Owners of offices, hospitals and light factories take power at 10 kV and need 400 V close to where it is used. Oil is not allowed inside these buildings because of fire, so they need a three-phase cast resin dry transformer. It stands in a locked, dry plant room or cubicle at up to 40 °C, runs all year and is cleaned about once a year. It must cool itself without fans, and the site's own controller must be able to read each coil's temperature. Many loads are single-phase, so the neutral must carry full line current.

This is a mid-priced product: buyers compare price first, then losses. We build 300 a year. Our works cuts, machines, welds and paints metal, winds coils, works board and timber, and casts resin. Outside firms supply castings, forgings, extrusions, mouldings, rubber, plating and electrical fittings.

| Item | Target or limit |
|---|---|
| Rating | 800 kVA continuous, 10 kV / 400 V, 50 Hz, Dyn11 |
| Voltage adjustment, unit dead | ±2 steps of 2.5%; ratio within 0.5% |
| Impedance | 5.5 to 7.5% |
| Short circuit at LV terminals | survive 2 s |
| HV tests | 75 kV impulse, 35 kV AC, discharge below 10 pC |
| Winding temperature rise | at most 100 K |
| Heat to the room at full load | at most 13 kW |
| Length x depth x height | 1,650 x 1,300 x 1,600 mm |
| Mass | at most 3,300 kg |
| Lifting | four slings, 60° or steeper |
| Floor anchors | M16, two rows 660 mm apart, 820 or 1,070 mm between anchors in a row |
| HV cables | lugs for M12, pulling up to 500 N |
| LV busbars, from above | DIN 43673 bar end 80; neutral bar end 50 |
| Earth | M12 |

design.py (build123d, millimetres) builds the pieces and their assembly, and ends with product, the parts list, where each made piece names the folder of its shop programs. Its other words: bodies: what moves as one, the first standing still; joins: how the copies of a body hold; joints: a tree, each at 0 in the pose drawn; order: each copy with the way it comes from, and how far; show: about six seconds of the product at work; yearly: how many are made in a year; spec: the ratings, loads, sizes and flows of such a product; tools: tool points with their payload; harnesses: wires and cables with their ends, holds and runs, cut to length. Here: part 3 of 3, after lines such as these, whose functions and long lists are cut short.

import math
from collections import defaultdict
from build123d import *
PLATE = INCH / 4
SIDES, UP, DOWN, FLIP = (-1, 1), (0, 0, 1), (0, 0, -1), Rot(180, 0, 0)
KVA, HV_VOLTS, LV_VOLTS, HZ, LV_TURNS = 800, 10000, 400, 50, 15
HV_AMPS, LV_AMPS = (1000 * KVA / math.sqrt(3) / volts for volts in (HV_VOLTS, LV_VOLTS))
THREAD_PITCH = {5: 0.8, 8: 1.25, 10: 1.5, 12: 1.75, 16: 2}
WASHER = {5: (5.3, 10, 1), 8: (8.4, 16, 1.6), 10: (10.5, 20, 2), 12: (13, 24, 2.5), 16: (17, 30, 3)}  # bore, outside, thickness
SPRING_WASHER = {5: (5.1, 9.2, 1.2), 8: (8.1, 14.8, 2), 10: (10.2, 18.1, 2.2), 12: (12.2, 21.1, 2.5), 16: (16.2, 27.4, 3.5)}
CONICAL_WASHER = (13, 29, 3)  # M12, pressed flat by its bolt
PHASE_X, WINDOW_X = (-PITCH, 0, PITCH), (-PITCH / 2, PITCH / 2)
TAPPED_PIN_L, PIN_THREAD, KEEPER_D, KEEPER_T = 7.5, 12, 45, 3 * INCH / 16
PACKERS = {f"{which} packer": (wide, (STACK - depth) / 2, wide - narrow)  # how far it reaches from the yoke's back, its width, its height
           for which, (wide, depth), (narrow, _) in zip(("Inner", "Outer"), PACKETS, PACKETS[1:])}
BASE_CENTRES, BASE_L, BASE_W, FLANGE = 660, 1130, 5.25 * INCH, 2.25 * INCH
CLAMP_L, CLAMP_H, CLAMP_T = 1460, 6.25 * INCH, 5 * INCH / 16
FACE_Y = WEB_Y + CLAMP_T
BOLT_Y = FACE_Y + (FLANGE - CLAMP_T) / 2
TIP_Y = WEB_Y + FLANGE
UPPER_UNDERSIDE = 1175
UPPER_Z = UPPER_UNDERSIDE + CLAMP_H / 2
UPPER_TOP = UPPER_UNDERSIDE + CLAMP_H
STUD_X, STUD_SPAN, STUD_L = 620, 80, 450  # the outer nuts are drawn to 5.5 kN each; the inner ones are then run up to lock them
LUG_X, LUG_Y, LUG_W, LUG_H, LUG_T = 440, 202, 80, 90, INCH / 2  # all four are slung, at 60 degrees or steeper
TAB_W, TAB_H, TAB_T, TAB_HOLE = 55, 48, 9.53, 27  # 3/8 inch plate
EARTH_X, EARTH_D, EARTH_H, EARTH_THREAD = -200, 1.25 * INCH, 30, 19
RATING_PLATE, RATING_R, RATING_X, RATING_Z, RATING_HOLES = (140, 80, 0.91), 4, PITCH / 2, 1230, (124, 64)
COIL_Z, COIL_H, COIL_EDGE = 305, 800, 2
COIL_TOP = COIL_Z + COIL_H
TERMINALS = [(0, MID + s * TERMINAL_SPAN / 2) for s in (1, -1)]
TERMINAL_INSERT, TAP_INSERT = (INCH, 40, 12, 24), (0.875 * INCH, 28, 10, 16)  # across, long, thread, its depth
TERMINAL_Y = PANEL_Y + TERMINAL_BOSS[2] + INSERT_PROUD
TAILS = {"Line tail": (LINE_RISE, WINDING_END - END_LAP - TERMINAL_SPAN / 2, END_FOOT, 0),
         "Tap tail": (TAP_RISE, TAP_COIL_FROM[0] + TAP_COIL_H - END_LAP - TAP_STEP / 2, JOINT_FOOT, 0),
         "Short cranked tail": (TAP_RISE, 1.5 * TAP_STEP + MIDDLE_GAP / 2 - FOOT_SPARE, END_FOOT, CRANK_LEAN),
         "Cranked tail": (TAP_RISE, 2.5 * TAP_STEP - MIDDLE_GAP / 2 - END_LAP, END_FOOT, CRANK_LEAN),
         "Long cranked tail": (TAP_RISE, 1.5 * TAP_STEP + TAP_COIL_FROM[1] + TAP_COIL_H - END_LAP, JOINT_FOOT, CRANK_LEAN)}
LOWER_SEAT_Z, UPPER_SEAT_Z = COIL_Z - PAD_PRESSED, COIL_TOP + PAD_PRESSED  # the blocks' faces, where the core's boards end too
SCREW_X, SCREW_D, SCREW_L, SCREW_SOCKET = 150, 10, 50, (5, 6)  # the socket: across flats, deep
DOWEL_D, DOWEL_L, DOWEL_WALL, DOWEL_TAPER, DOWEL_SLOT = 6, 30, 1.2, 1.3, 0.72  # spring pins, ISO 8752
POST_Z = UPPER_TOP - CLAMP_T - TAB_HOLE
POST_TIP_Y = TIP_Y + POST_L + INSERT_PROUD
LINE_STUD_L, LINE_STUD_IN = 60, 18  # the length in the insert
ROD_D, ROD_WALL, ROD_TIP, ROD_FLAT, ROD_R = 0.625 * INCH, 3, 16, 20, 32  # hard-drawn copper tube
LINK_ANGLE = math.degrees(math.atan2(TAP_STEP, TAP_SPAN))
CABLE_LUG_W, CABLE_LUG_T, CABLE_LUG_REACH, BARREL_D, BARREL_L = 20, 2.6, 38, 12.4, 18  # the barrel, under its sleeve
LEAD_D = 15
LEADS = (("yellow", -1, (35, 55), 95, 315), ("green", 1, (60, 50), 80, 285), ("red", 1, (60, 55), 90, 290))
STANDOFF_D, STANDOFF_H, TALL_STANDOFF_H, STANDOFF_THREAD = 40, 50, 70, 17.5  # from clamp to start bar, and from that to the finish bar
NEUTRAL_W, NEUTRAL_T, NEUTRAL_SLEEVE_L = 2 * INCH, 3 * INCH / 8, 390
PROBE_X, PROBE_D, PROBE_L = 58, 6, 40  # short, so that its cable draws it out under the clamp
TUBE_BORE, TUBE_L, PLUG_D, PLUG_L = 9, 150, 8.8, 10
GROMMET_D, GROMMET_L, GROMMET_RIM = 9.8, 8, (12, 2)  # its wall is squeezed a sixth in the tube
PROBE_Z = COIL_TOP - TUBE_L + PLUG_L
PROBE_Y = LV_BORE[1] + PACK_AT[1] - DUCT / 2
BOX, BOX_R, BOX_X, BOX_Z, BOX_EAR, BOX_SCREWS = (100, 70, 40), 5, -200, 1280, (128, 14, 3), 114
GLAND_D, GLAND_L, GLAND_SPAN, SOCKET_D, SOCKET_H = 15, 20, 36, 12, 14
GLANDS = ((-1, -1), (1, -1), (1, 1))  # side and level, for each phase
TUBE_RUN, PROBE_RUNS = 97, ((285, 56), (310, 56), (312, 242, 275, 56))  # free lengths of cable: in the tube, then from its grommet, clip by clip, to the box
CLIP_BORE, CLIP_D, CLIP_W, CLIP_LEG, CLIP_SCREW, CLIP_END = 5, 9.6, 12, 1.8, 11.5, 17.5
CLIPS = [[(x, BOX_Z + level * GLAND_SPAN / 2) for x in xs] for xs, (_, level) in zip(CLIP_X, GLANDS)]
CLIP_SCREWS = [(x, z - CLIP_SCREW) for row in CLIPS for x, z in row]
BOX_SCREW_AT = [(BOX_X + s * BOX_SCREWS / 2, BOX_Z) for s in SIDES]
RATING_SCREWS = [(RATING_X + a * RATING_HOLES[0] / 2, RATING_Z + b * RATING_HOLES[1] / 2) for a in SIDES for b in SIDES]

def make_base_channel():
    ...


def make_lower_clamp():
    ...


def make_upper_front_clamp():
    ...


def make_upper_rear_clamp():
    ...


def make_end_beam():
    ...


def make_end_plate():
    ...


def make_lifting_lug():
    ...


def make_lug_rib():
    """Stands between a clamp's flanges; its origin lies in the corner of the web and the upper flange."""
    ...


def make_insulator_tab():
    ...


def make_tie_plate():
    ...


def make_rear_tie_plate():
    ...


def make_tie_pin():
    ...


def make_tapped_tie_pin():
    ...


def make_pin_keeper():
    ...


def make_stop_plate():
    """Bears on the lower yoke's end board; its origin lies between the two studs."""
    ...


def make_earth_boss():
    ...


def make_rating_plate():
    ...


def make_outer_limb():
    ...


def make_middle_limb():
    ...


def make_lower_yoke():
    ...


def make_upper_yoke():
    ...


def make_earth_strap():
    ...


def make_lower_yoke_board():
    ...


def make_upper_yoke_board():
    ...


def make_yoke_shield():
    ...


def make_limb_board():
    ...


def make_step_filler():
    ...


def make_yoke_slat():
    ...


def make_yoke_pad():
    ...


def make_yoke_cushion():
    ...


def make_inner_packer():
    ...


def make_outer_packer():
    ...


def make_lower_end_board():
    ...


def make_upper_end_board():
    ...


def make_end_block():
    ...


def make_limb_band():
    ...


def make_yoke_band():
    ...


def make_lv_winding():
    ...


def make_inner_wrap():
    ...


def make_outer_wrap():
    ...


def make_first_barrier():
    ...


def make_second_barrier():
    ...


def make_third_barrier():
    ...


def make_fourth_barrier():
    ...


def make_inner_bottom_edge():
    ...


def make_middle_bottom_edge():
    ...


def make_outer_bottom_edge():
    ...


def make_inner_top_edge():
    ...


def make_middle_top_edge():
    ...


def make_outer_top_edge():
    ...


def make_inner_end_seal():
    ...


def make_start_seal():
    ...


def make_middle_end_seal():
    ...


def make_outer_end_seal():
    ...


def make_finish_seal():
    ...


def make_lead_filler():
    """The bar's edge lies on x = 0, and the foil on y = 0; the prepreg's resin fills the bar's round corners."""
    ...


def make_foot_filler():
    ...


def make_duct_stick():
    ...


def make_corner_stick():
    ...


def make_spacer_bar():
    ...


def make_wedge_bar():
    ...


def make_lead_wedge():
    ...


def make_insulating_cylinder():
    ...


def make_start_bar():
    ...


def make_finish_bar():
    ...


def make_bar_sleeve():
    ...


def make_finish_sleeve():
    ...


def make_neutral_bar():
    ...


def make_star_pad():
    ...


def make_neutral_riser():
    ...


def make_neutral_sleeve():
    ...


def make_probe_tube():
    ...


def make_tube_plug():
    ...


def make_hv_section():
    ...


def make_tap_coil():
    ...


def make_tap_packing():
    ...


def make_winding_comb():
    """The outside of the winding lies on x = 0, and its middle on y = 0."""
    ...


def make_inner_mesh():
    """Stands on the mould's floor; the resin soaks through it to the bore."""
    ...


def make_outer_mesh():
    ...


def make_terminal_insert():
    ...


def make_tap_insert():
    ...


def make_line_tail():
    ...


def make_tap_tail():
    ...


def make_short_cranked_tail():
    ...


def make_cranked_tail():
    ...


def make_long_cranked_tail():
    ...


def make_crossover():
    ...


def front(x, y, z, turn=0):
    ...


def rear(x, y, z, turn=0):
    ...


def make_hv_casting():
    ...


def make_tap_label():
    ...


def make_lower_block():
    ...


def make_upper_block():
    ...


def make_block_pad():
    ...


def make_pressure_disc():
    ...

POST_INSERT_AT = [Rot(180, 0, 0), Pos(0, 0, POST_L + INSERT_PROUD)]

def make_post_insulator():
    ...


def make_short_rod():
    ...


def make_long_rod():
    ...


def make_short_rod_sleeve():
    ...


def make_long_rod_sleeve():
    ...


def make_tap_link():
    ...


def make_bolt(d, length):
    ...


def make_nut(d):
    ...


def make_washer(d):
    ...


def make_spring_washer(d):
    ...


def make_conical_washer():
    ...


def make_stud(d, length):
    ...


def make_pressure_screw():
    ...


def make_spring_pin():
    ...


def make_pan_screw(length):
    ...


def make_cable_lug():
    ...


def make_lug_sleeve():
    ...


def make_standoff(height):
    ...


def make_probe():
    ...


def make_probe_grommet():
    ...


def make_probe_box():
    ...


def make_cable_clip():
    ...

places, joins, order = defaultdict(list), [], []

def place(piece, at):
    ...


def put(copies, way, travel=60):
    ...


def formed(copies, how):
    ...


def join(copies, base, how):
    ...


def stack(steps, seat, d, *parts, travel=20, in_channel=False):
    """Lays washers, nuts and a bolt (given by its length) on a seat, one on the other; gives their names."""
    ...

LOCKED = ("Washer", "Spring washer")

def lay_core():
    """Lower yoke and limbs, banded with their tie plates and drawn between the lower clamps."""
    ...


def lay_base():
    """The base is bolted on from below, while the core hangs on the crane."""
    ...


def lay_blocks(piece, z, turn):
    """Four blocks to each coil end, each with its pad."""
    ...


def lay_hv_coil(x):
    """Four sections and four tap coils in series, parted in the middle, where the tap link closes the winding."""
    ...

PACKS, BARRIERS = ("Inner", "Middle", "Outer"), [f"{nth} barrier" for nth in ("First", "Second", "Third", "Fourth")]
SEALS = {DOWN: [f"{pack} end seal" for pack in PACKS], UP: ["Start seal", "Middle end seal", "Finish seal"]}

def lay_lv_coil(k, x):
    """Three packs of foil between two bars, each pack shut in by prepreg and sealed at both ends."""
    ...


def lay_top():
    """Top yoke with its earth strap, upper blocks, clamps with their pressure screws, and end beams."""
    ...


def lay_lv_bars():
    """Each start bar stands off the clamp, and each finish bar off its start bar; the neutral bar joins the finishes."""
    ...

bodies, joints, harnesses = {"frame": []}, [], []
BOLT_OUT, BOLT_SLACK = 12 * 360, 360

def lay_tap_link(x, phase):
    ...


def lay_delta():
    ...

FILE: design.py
def lay_line(k, x, phase):
    """Post insulator, supply stud and the lead down to the coil's top terminal."""
    colour, side, (fall, rise), bow, length = LEADS[k]
    at, ahead = front(x, TIP_Y, POST_Z), (0, -1, 0)
    post = place("Post insulator", at)
    inserts = [place("Terminal insert", at * spot) for spot in POST_INSERT_AT]
    for part in inserts:
        join(post, part, "overmould")
    order.extend([{"group": post, "steps": [put(inserts, UP), formed(post, "poured")]}, put("@" + post, ahead)])
    stack(order, front(x, TIP_Y - TAB_T, POST_Z) * FLIP, 12, "Conical washer", 30, in_channel=True)
    stud = place("Line stud", front(x, POST_TIP_Y + LINE_STUD_L - LINE_STUD_IN, POST_Z))
    top_z = COIL_Z + TERMINALS[0][1]
    seats = [front(x, POST_TIP_Y, POST_Z, side * (90 - fall) - 90), front(x, TERMINAL_Y + 2 * ROD_WALL, top_z, 90 - side * (90 - rise))]
    lugs = [place("Cable lug", seat) for seat in seats]
    sleeves = [place(f"{colour.capitalize()} lug sleeve", seat * Location((CABLE_LUG_REACH - BARREL_L, 0, BARREL_D / 2), (0, 90, 0))) for seat in seats]
    order.extend([put(stud, ahead), put(lugs, ahead), formed(sleeves, "threaded")])
    stack(order, seats[0] * Pos(0, 0, CABLE_LUG_T), 12, "Brass washer", "Spring washer", "Brass nut", *LOCKED, "Brass nut")  # the supply's lug goes on the first nut
    stack(order, seats[1] * Pos(0, 0, CABLE_LUG_T), 12, *LOCKED, 30)
    ends = {name: {"on": on, "drawn": lug, "by": "ring M12", "at": list((seat * Pos(CABLE_LUG_REACH, 0, BARREL_D / 2)).position), "out": list(seat.x_axis.direction)}
            for name, on, lug, seat in zip(("post", "coil"), (stud, f"Terminal insert-{2 * k + 1}"), lugs, seats)}
    harnesses.append({"name": f"Phase lead {phase}", "ends": ends,
                      "runs": [["post", length, [x + side * bow, -TERMINAL_Y, (POST_Z + top_z) / 2], "coil"]],
                      "cables": [{"kind": f"1x50 {colour} silicone cable 10 kV", "d": LEAD_D, "from": "post", "to": "coil", "cores": [[f"HV {phase}", "1", "1", colour, round(HV_AMPS)]]}]})


def lay_probes():
    back = (0, 1, 0)
    box = place("Probe box", rear(BOX_X, FACE_Y, BOX_Z))
    order.append(put([box, place("Rating plate", rear(RATING_X, FACE_Y, RATING_Z))], back, 30))
    for k, (x, phase, (side, level), spots) in enumerate(zip(PHASE_X, "ABC", GLANDS, CLIPS)):
        tip = [x + PROBE_X, PROBE_Y, PROBE_Z + PROBE_L]
        clips = [place("Cable clip", rear(a, FACE_Y, b)) for a, b in spots]
        order.append(put(clips, back, 30))
        holds = {f"c{n}": {"by": clip, "at": [a, FACE_Y + CLIP_D / 2, b], "along": [-side, 0, 0]} for n, (clip, (a, b)) in enumerate(zip(clips, spots))}
        gland = [BOX_X + side * (BOX[0] / 2 + GLAND_L), FACE_Y + BOX[2] / 3, BOX_Z + level * GLAND_SPAN / 2]
        run = ["probe", TUBE_RUN, "mouth", PROBE_RUNS[k][0], [tip[0], TIP_Y + 18, UPPER_UNDERSIDE], [tip[0] - side * 15, BOLT_Y + 10, UPPER_Z - 10]]
        for hold, length in zip(holds, PROBE_RUNS[k][1:]):
            run += [hold, length]
        holds["mouth"] = {"by": f"Probe grommet-{k + 1}", "at": [*tip[:2], COIL_TOP + (GROMMET_RIM[1] - GROMMET_L) / 2], "along": list(UP)}
        harnesses.append({"name": f"Probe {phase}", "holds": holds, "runs": [run + ["box"]],
                          "ends": {"probe": {"on": f"Probe-{k + 1}", "by": "lead", "at": tip, "out": list(UP)},
                                   # Once laid, the cable is led through its gland to screw terminals
                                   "box": {"on": box, "by": "mould", "at": gland, "out": [side, 0, 0]}},
                          "cables": [{"kind": "3x0.25 screened PTFE cable", "d": CLIP_BORE, "from": "probe", "to": "box",
                                      "cores": [[f"PT{phase}{n}", str(n), str(n), colour, 0.001] for n, colour in enumerate(("white", "red", "red"), 1)]}]})
    order.append(put([place("Washer M5", rear(x, FACE_Y + CLIP_LEG, z)) for x, z in CLIP_SCREWS], back, 20))
    for spots, under, length in ((CLIP_SCREWS, CLIP_LEG + WASHER[5][2], 10), (BOX_SCREW_AT, BOX_EAR[2], 10), (RATING_SCREWS, RATING_PLATE[2], 8)):
        seats = [rear(x, FACE_Y + under, z) for x, z in spots]
        order.append(put([place("Spring washer M5", seat) for seat in seats], back, 20))
        order.append(put([place(f"Screw M5x{length}", seat * Pos(0, 0, SPRING_WASHER[5][2])) for seat in seats], back, 20))


def lay_out():
    order.extend(lay_core())
    lay_base()
    lay_blocks("Lower block", LOWER_SEAT_Z, 0)
    for k, x in enumerate(PHASE_X):
        lay_hv_coil(x)
        lay_lv_coil(k, x)
        probe = place("Probe", Pos(x + PROBE_X, PROBE_Y, PROBE_Z))
        join(probe, f"Tube plug-{k + 1}", "rests")
        grommet = place("Probe grommet", Pos(x + PROBE_X, PROBE_Y, COIL_TOP))
        join(grommet, f"Probe tube-{k + 1}", "press")
        order.extend([put(probe, UP, TUBE_L), put(grommet, UP, 20)])
    lay_top()
    lay_probes()
    lay_lv_bars()
    for x, phase in zip(PHASE_X, "ABC"):
        lay_tap_link(x, phase)
    lay_delta()
    for k, (x, phase) in enumerate(zip(PHASE_X, "ABC")):
        lay_line(k, x, phase)


lay_out()


def copies(piece, shape):
    return [at * shape for at in places[piece]]


if __name__ == "__main__":
    assembly = Compound(children=[
        *copies("Lower yoke", make_lower_yoke()),  # Lower yoke
        *copies("Outer limb", make_outer_limb()),  # Outer limb
        *copies("Middle limb", make_middle_limb()),  # Middle limb
        *copies("Lower yoke board", make_lower_yoke_board()),  # Lower yoke board
        *copies("Yoke slat", make_yoke_slat()),  # Yoke slat
        *copies("Limb board", make_limb_board()),  # Limb board
        *copies("Tie plate", make_tie_plate()),  # Tie plate
        *copies("Rear tie plate", make_rear_tie_plate()),  # Rear tie plate
        *copies("Tie pin", make_tie_pin()),  # Tie pin
        *copies("Tapped tie pin", make_tapped_tie_pin()),  # Tapped tie pin
        *copies("Pin keeper", make_pin_keeper()),  # Pin keeper
        *copies("Step filler", make_step_filler()),  # Step filler
        *copies("Limb band", make_limb_band()),  # Limb band
        *copies("Yoke shield", make_yoke_shield()),  # Yoke shield
        *copies("Yoke band", make_yoke_band()),  # Yoke band
        *copies("Lower end board", make_lower_end_board()),  # Lower end board
        *copies("Stop plate", make_stop_plate()),  # Stop plate
        *copies("Clamp stud", make_stud(16, STUD_L)),  # Clamp stud
        *copies("Lower clamp", make_lower_clamp()),  # Lower clamp
        *copies("Earth boss", make_earth_boss()),  # Earth boss
        *copies("Spring pin", make_spring_pin()),  # Spring pin
        *copies("Base channel", make_base_channel()),  # Base channel
        *copies("Yoke pad", make_yoke_pad()),  # Yoke pad
        *copies("Yoke cushion", make_yoke_cushion()),  # Yoke cushion
        *copies("Inner packer", make_inner_packer()),  # Inner packer
        *copies("Outer packer", make_outer_packer()),  # Outer packer
        *copies("Lower block", make_lower_block()),  # Lower block
        *copies("Block pad", make_block_pad()),  # Block pad
        *copies("Inner mesh", make_inner_mesh()),  # Inner mesh
        *copies("Outer mesh", make_outer_mesh()),  # Outer mesh
        *copies("Winding comb", make_winding_comb()),  # Winding comb
        *copies("HV section", make_hv_section()),  # HV section
        *copies("Tap coil", make_tap_coil()),  # Tap coil
        *copies("Tap packing", make_tap_packing()),  # Tap packing
        *copies("Crossover", make_crossover()),  # Crossover
        *copies("Line tail", make_line_tail()),  # Line tail
        *copies("Tap tail", make_tap_tail()),  # Tap tail
        *copies("Short cranked tail", make_short_cranked_tail()),  # Short cranked tail
        *copies("Cranked tail", make_cranked_tail()),  # Cranked tail
        *copies("Long cranked tail", make_long_cranked_tail()),  # Long cranked tail
        *copies("Terminal insert", make_terminal_insert()),  # Terminal insert
        *copies("Tap insert", make_tap_insert()),  # Tap insert
        *copies("HV casting", make_hv_casting()),  # HV casting
        *copies("Tap label", make_tap_label()),  # Tap label
        *copies("Start bar", make_start_bar()),  # Start bar
        *copies("Finish bar", make_finish_bar()),  # Finish bar
        *copies("LV winding", make_lv_winding()),  # LV winding
        *copies("Inner wrap", make_inner_wrap()),  # Inner wrap
        *copies("Outer wrap", make_outer_wrap()),  # Outer wrap
        *copies("First barrier", make_first_barrier()),  # First barrier
        *copies("Second barrier", make_second_barrier()),  # Second barrier
        *copies("Third barrier", make_third_barrier()),  # Third barrier
        *copies("Fourth barrier", make_fourth_barrier()),  # Fourth barrier
        *copies("Inner bottom edge", make_inner_bottom_edge()),  # Inner bottom edge
        *copies("Inner top edge", make_inner_top_edge()),  # Inner top edge
        *copies("Middle bottom edge", make_middle_bottom_edge()),  # Middle bottom edge
        *copies("Middle top edge", make_middle_top_edge()),  # Middle top edge
        *copies("Outer bottom edge", make_outer_bottom_edge()),  # Outer bottom edge
        *copies("Outer top edge", make_outer_top_edge()),  # Outer top edge
        *copies("Inner end seal", make_inner_end_seal()),  # Inner end seal
        *copies("Middle end seal", make_middle_end_seal()),  # Middle end seal
        *copies("Outer end seal", make_outer_end_seal()),  # Outer end seal
        *copies("Start seal", make_start_seal()),  # Start seal
        *copies("Finish seal", make_finish_seal()),  # Finish seal
        *copies("Lead filler", make_lead_filler()),  # Lead filler
        *copies("Foot filler", make_foot_filler()),  # Foot filler
        *copies("Duct stick", make_duct_stick()),  # Duct stick
        *copies("Corner stick", make_corner_stick()),  # Corner stick
        *copies("Probe tube", make_probe_tube()),  # Probe tube
        *copies("Tube plug", make_tube_plug()),  # Tube plug
        *copies("Yellow bar sleeve", make_bar_sleeve()),  # Yellow bar sleeve
        *copies("Green bar sleeve", make_bar_sleeve()),  # Green bar sleeve
        *copies("Red bar sleeve", make_bar_sleeve()),  # Red bar sleeve
        *copies("Yellow finish sleeve", make_finish_sleeve()),  # Yellow finish sleeve
        *copies("Green finish sleeve", make_finish_sleeve()),  # Green finish sleeve
        *copies("Red finish sleeve", make_finish_sleeve()),  # Red finish sleeve
        *copies("Spacer bar", make_spacer_bar()),  # Spacer bar
        *copies("Wedge bar", make_wedge_bar()),  # Wedge bar
        *copies("Lead wedge", make_lead_wedge()),  # Lead wedge
        *copies("Insulating cylinder", make_insulating_cylinder()),  # Insulating cylinder
        *copies("Probe", make_probe()),  # Probe
        *copies("Probe grommet", make_probe_grommet()),  # Probe grommet

        *copies("Upper yoke", make_upper_yoke()),  # Upper yoke
        *copies("Upper yoke board", make_upper_yoke_board()),  # Upper yoke board
        *copies("Upper block", make_upper_block()),  # Upper block
        *copies("Pressure disc", make_pressure_disc()),  # Pressure disc
        *copies("Upper front clamp", make_upper_front_clamp()),  # Upper front clamp
        *copies("Lifting lug", make_lifting_lug()),  # Lifting lug
        *copies("Lug rib", make_lug_rib()),  # Lug rib
        *copies("Insulator tab", make_insulator_tab()),  # Insulator tab
        *copies("Upper rear clamp", make_upper_rear_clamp()),  # Upper rear clamp
        *copies("End beam", make_end_beam()),  # End beam
        *copies("End plate", make_end_plate()),  # End plate
        *copies("Upper end board", make_upper_end_board()),  # Upper end board
        *copies("End block", make_end_block()),  # End block
        *copies("Pressure screw", make_pressure_screw()),  # Pressure screw
        *copies("Earth strap", make_earth_strap()),  # Earth strap
        *copies("Probe box", make_probe_box()),  # Probe box
        *copies("Rating plate", make_rating_plate()),  # Rating plate
        *copies("Cable clip", make_cable_clip()),  # Cable clip
        *copies("Standoff", make_standoff(STANDOFF_H)),  # Standoff
        *copies("Tall standoff", make_standoff(TALL_STANDOFF_H)),  # Tall standoff
        *copies("Neutral bar", make_neutral_bar()),  # Neutral bar
        *copies("Star pad", make_star_pad()),  # Star pad
        *copies("Neutral riser", make_neutral_riser()),  # Neutral riser
        *copies("Neutral sleeve", make_neutral_sleeve()),  # Neutral sleeve
        *copies("Tap link", make_tap_link()),  # Tap link
        *copies("Short rod", make_short_rod()),  # Short rod
        *copies("Short rod sleeve", make_short_rod_sleeve()),  # Short rod sleeve
        *copies("Long rod", make_long_rod()),  # Long rod
        *copies("Long rod sleeve", make_long_rod_sleeve()),  # Long rod sleeve
        *copies("Post insulator", make_post_insulator()),  # Post insulator
        *copies("Line stud", make_stud(12, LINE_STUD_L)),  # Line stud
        *copies("Cable lug", make_cable_lug()),  # Cable lug
        *copies("Yellow lug sleeve", make_lug_sleeve()),  # Yellow lug sleeve
        *copies("Green lug sleeve", make_lug_sleeve()),  # Green lug sleeve
        *copies("Red lug sleeve", make_lug_sleeve()),  # Red lug sleeve
        *copies("Brass washer M12", make_washer(12)),  # Brass washer M12
        *copies("Brass nut M12", make_nut(12)),  # Brass nut M12
        *copies("Bolt M8x25", make_bolt(8, 25)),  # Bolt M8x25
        *copies("Bolt M10x20", make_bolt(10, 20)),  # Bolt M10x20
        *copies("Bolt M10x25", make_bolt(10, 25)),  # Bolt M10x25
        *copies("Bolt M12x20", make_bolt(12, 20)),  # Bolt M12x20
        *copies("Bolt M12x25", make_bolt(12, 25)),  # Bolt M12x25
        *copies("Bolt M12x30", make_bolt(12, 30)),  # Bolt M12x30
        *copies("Bolt M12x35", make_bolt(12, 35)),  # Bolt M12x35
        *copies("Bolt M12x40", make_bolt(12, 40)),  # Bolt M12x40
        *copies("Bolt M12x50", make_bolt(12, 50)),  # Bolt M12x50
        *copies("Bolt M16x45", make_bolt(16, 45)),  # Bolt M16x45
        *copies("Bolt M16x65", make_bolt(16, 65)),  # Bolt M16x65
        *copies("Nut M8", make_nut(8)),  # Nut M8
        *copies("Nut M10", make_nut(10)),  # Nut M10
        *copies("Nut M12", make_nut(12)),  # Nut M12
        *copies("Nut M16", make_nut(16)),  # Nut M16
        *copies("Screw M5x8", make_pan_screw(8)),  # Screw M5x8
        *copies("Screw M5x10", make_pan_screw(10)),  # Screw M5x10
        *copies("Conical washer M12", make_conical_washer()),  # Conical washer M12
        *copies("Spring washer M5", make_spring_washer(5)),  # Spring washer M5
        *copies("Spring washer M8", make_spring_washer(8)),  # Spring washer M8
        *copies("Spring washer M10", make_spring_washer(10)),  # Spring washer M10
        *copies("Spring washer M12", make_spring_washer(12)),  # Spring washer M12
        *copies("Spring washer M16", make_spring_washer(16)),  # Spring washer M16
        *copies("Washer M5", make_washer(5)),  # Washer M5
        *copies("Washer M8", make_washer(8)),  # Washer M8
        *copies("Washer M10", make_washer(10)),  # Washer M10
        *copies("Washer M12", make_washer(12)),  # Washer M12
        *copies("Washer M16", make_washer(16)),  # Washer M16
    ])

BLUE, RED, YELLOW = "#5f97dc paint", "#b5121f plastic", "#c2a85a plastic"
STEEL, CORE_STEEL, COPPER, G10 = "mild steel S235", "grain-oriented electrical steel", "copper ETP", "G10 laminate"
STRONG_STEEL, STAINLESS, BRASS, ALUMINIUM = "structural steel S355", "stainless steel 304", "brass C360", "aluminium 5052-H32"


def made(material, finish, *names, **more):
    return {name: {"folder": name.lower().replace(" ", "_"), "material": material, "finish": finish, **more} for name in names}


def tapped(d, start, end):
    return {"male": False, "d": d, "pitch": THREAD_PITCH[d], "from": list(start), "to": list(end)}


def shrink_sleeve(size, finish, grams):
    return {"bought": f"heat-shrink busbar sleeve {size}", "material": "rubber EPDM", "finish": finish, "grams": grams}


def all_phases(values, seconds):
    return {"move": {f"{joint} {phase}": value for joint, value in values.items() for phase in "ABC"}, "seconds": seconds}


product = {
    "name": "Three-phase cast resin dry-type transformer, 800 kVA, 10 kV / 400 V",
    "yearly": 300,
    "pieces": {
        **made(STEEL, BLUE, "Base channel", "End beam", "End plate", "Insulator tab", "Tie plate", "Rear tie plate", "Tie pin"),
        **made(STRONG_STEEL, BLUE, "Tapped tie pin", threads=[tapped(PIN_THREAD, (0, 0, TAPPED_PIN_L), (0, 0, -PLATE))]),
        **made(STRONG_STEEL, BLUE, "Lower clamp", "Upper front clamp", "Upper rear clamp", "Lifting lug", "Lug rib"),
        **made(STEEL, "#4d5856 paint", "Stop plate"),
        **made(STEEL, "zinc steel", "Pressure disc", "Pin keeper"),
        **made(STAINLESS, "stainless steel", "Earth boss", threads=[tapped(12, (0, 0, 0), (0, 0, -EARTH_THREAD))]),
        **made(ALUMINIUM, "aluminium", "Rating plate"),
        **made(CORE_STEEL, "#2b2d33 paint", "Outer limb", "Middle limb", "Lower yoke", "Upper yoke"),
        **made(G10, "#2b2d33 paint", "Limb board"),  # coated with the core
        **made(G10, BLUE, "Lower yoke board"),
        **made(G10, YELLOW, "Upper yoke board", "Yoke shield", "Yoke slat", "Yoke pad", *PACKERS, "Lower end board", "Upper end board", "End block"),
        **made("insulation winding", "#e6e0c8 plastic", "Limb band", "Outer mesh", "Tap packing"),
        **made("insulation winding", YELLOW, "Insulating cylinder", "Yoke band"),
        **made("insulation winding", RED, "Inner mesh", "Inner wrap", "Outer wrap", *BARRIERS),
        **made("insulation winding", "#e6e0c8 plastic", *[f"{pack} {end} edge" for pack in PACKS for end in ("bottom", "top")]),
        **made("pultruded GRP", "#e6e0c8 plastic", "Duct stick", "Corner stick", "Step filler", "Spacer bar", "Wedge bar", "Lead wedge", "Lead filler", "Foot filler",
               "Probe tube", "Tube plug"),
        **made("copper winding", "copper", "LV winding", "HV section", "Tap coil"),
        **made(COPPER, "copper", "Crossover", *TAILS),
        **made(COPPER, "tin", "Start bar", "Finish bar", "Neutral bar", "Star pad", "Neutral riser", "Short rod", "Long rod", "Tap link", "Earth strap"),
        **made(BRASS, "brass", "Terminal insert", threads=[tapped(TERMINAL_INSERT[2], (0, 0, 0), (0, 0, -TERMINAL_INSERT[3]))]),
        **made(BRASS, "brass", "Tap insert", threads=[tapped(TAP_INSERT[2], (0, 0, 0), (0, 0, -TAP_INSERT[3]))]),
        **made("cast epoxy", RED, "HV casting", *SEALS[DOWN], *SEALS[UP]),  # filled with silica flour, like the blocks and posts
        **made("cast epoxy", "#e6e0c8 plastic", "Winding comb"),
        **made("cast epoxy", "#a8201f plastic", "Lower block", "Upper block"),
        **made("cast epoxy", "#941420 plastic", "Post insulator"),
        **made("silicone", "#a8201f rubber", "Block pad"),
        **made("rubber EPDM", "black rubber", "Yoke cushion"),
        **made("polyester film", "#d9b44a plastic", "Tap label"),
        "Short rod sleeve": shrink_sleeve("30/12, 10 kV, 700 long", "#bf4f49 plastic", 80),
        "Long rod sleeve": shrink_sleeve("30/12, 10 kV, 1160 long", "#bf4f49 plastic", 130),
        **{f"{colour.capitalize()} bar sleeve": shrink_sleeve("80/40, 1 kV, 310 long", f"{colour} plastic", 65) for colour, *_ in LEADS},
        **{f"{colour.capitalize()} finish sleeve": shrink_sleeve("80/40, 1 kV, 245 long", f"{colour} plastic", 52) for colour, *_ in LEADS},
        "Neutral sleeve": shrink_sleeve(f"60/30, 1 kV, {NEUTRAL_SLEEVE_L} long", "black plastic", 60),
        **{f"{colour.capitalize()} lug sleeve": shrink_sleeve("20/8, 10 kV", f"{colour} plastic", 1.3) for colour, *_ in LEADS},
        "Cable lug": {"bought": "tubular cable lug 50 mm2 for M12, as crimped", "material": "copper, tinned", "finish": "tin", "grams": 16.3},
        **{name: {"bought": f"busbar insulator {height} high M10", "material": "BMC with brass inserts", "finish": "red plastic", "grams": grams,
                  "threads": [tapped(10, (0, 0, 0), (0, 0, STANDOFF_THREAD)), tapped(10, (0, 0, height), (0, 0, height - STANDOFF_THREAD))]}
           for name, height, grams in (("Standoff", STANDOFF_H, 155), ("Tall standoff", TALL_STANDOFF_H, 205))},
        "Probe": {"bought": "temperature probe Pt100, 6 x 40, plain sheath, three wires, 250 C", "material": "stainless steel", "finish": "stainless steel", "grams": 6},
        "Probe grommet": {"bought": "split silicone grommet plug for a 5 mm cable in a 9 mm hole, 200 C", "material": "silicone", "finish": "#a8201f rubber", "grams": 0.7},
        "Probe box": {"bought": "sensor junction box 100 x 70 x 40, three glands, nine terminals, M12 socket 12 poles", "material": "aluminium", "finish": "light grey paint", "grams": 280},
        "Cable clip": {"bought": "silicone-dipped steel loop clamp for a 5 mm cable, M5, 200 C", "material": "zinc steel", "finish": "zinc steel", "grams": 5},
        "Spring pin": {"bought": f"slotted spring pin ISO 8752 {DOWEL_D} x {DOWEL_L}, heavy duty, 26.04 kN", "material": "spring steel", "finish": "oiled spring steel", "grams": 3.9},
        "Clamp stud": {"bought": f"ROD M16x{STUD_L}"},
        **{name: {"bought": standard, "material": "brass", "finish": "nickel"}
           for name, standard in (("Line stud", f"ROD M12x{LINE_STUD_L}"), ("Brass washer M12", "ISO7089 M12"), ("Brass nut M12", "ISO4032 M12"))},
        "Pressure screw": {"bought": f"ISO4026 M{SCREW_D}x{SCREW_L}", "finish": "zinc steel"},
        **{name: {"bought": f"{standard} {name.split()[-1]}", "finish": "zinc steel"} for name in places
           for kind, standard in (("Bolt", "ISO4017"), ("Nut", "ISO4032"), ("Washer", "ISO7089"), ("Screw", "ISO7045")) if name.startswith(kind)},
        "Conical washer M12": {"bought": "conical washer M12, DIN 6796, {} x {} x {}".format(*CONICAL_WASHER), "material": "zinc steel", "finish": "zinc steel", "grams": 12.4},
        **{f"Spring washer M{d}": {"bought": "spring lock washer M{}, DIN 127 B, {} x {} x {}".format(d, *SPRING_WASHER[d]), "material": "zinc steel", "finish": "zinc steel", "grams": grams}
           for d, grams in ((5, 0.36), (8, 1.6), (10, 2.5), (12, 4), (16, 9))},
    },
    "bodies": bodies,
    "joins": joins,
    "joints": joints,
    # HV: 10 kV, 46 A from the switchgear's cables on the three line studs, by the phase leads to the top terminals; the rods close the delta.
    # LV: 400 V, 1155 A from the three start bars; the neutral leaves upward by the riser at the left end of the neutral bar, and is earthed at the star pad.
    # Probes: 1 mA each from the controller, which stands apart, through the socket on the probe box.
    # Protection: the switchgear's fuses or breaker, which the controller trips at 150 C. Live metal is bare, so the unit stands in a locked room.
    # Earth: from the boss on the lower rear clamp, up the three rear tie plates, which are bolted to both rear clamps, and by one strap to the core;
    # base, front clamps and end beams through their bolts' bare seats. The green lead is phase B.
    "harnesses": harnesses,
    "order": order,
    "show": [all_phases({"tap bolt": BOLT_OUT, "pivot bolt": BOLT_SLACK}, 1.5), all_phases({"link": 2 * LINK_ANGLE}, 1.5),
             all_phases({"link": 0}, 1.5), all_phases({"tap bolt": 0, "pivot bolt": 0}, 1.5)],
    "spec": {
        # A quarter of the weight on each lug, and a supply cable's pull. The slings may also lean in by 30 degrees
        "loads": [*({"on": f"Lifting lug-{k}", "newtons": 8100, "way": list(UP)} for k in (1, 2, 3, 4)), {"on": "Line stud-1", "newtons": 500, "way": list(DOWN)}],
        "grams": 3300000,  # the most it may weigh, stated until the first unit is weighed
        "size": [CLAMP_L, BASE_L, UPPER_TOP + LUG_H],
        # Volts and amps are the HV side's; the fault current is the LV side's, and the losses are guaranteed: 9.8 kW under load and 1.8 kW in the core, of which 9.5 and 1.78 are expected.
        "volts": HV_VOLTS, "amps": round(HV_AMPS), "hz": HZ, "ka": 19, "bil_kv": 75, "watts_lost": 11600, "cooling": "AN", "ip": "IP00",
        "swap": {"pull": list(UP), "grip": "Lifting lug-1", "release": "floor bolts and terminal bolts", "live": False, "tools": True},
        "mates": [*[[f"Start bar-{k}", "bar end 80"] for k in (1, 2, 3)], ["Neutral riser-1", "bar end 50"], ["Star pad-1", "bar end 50"],
                  *[[f"Line stud-{k}", "stud M12"] for k in (1, 2, 3)], ["Earth boss-1", "M12"]],
    },
}
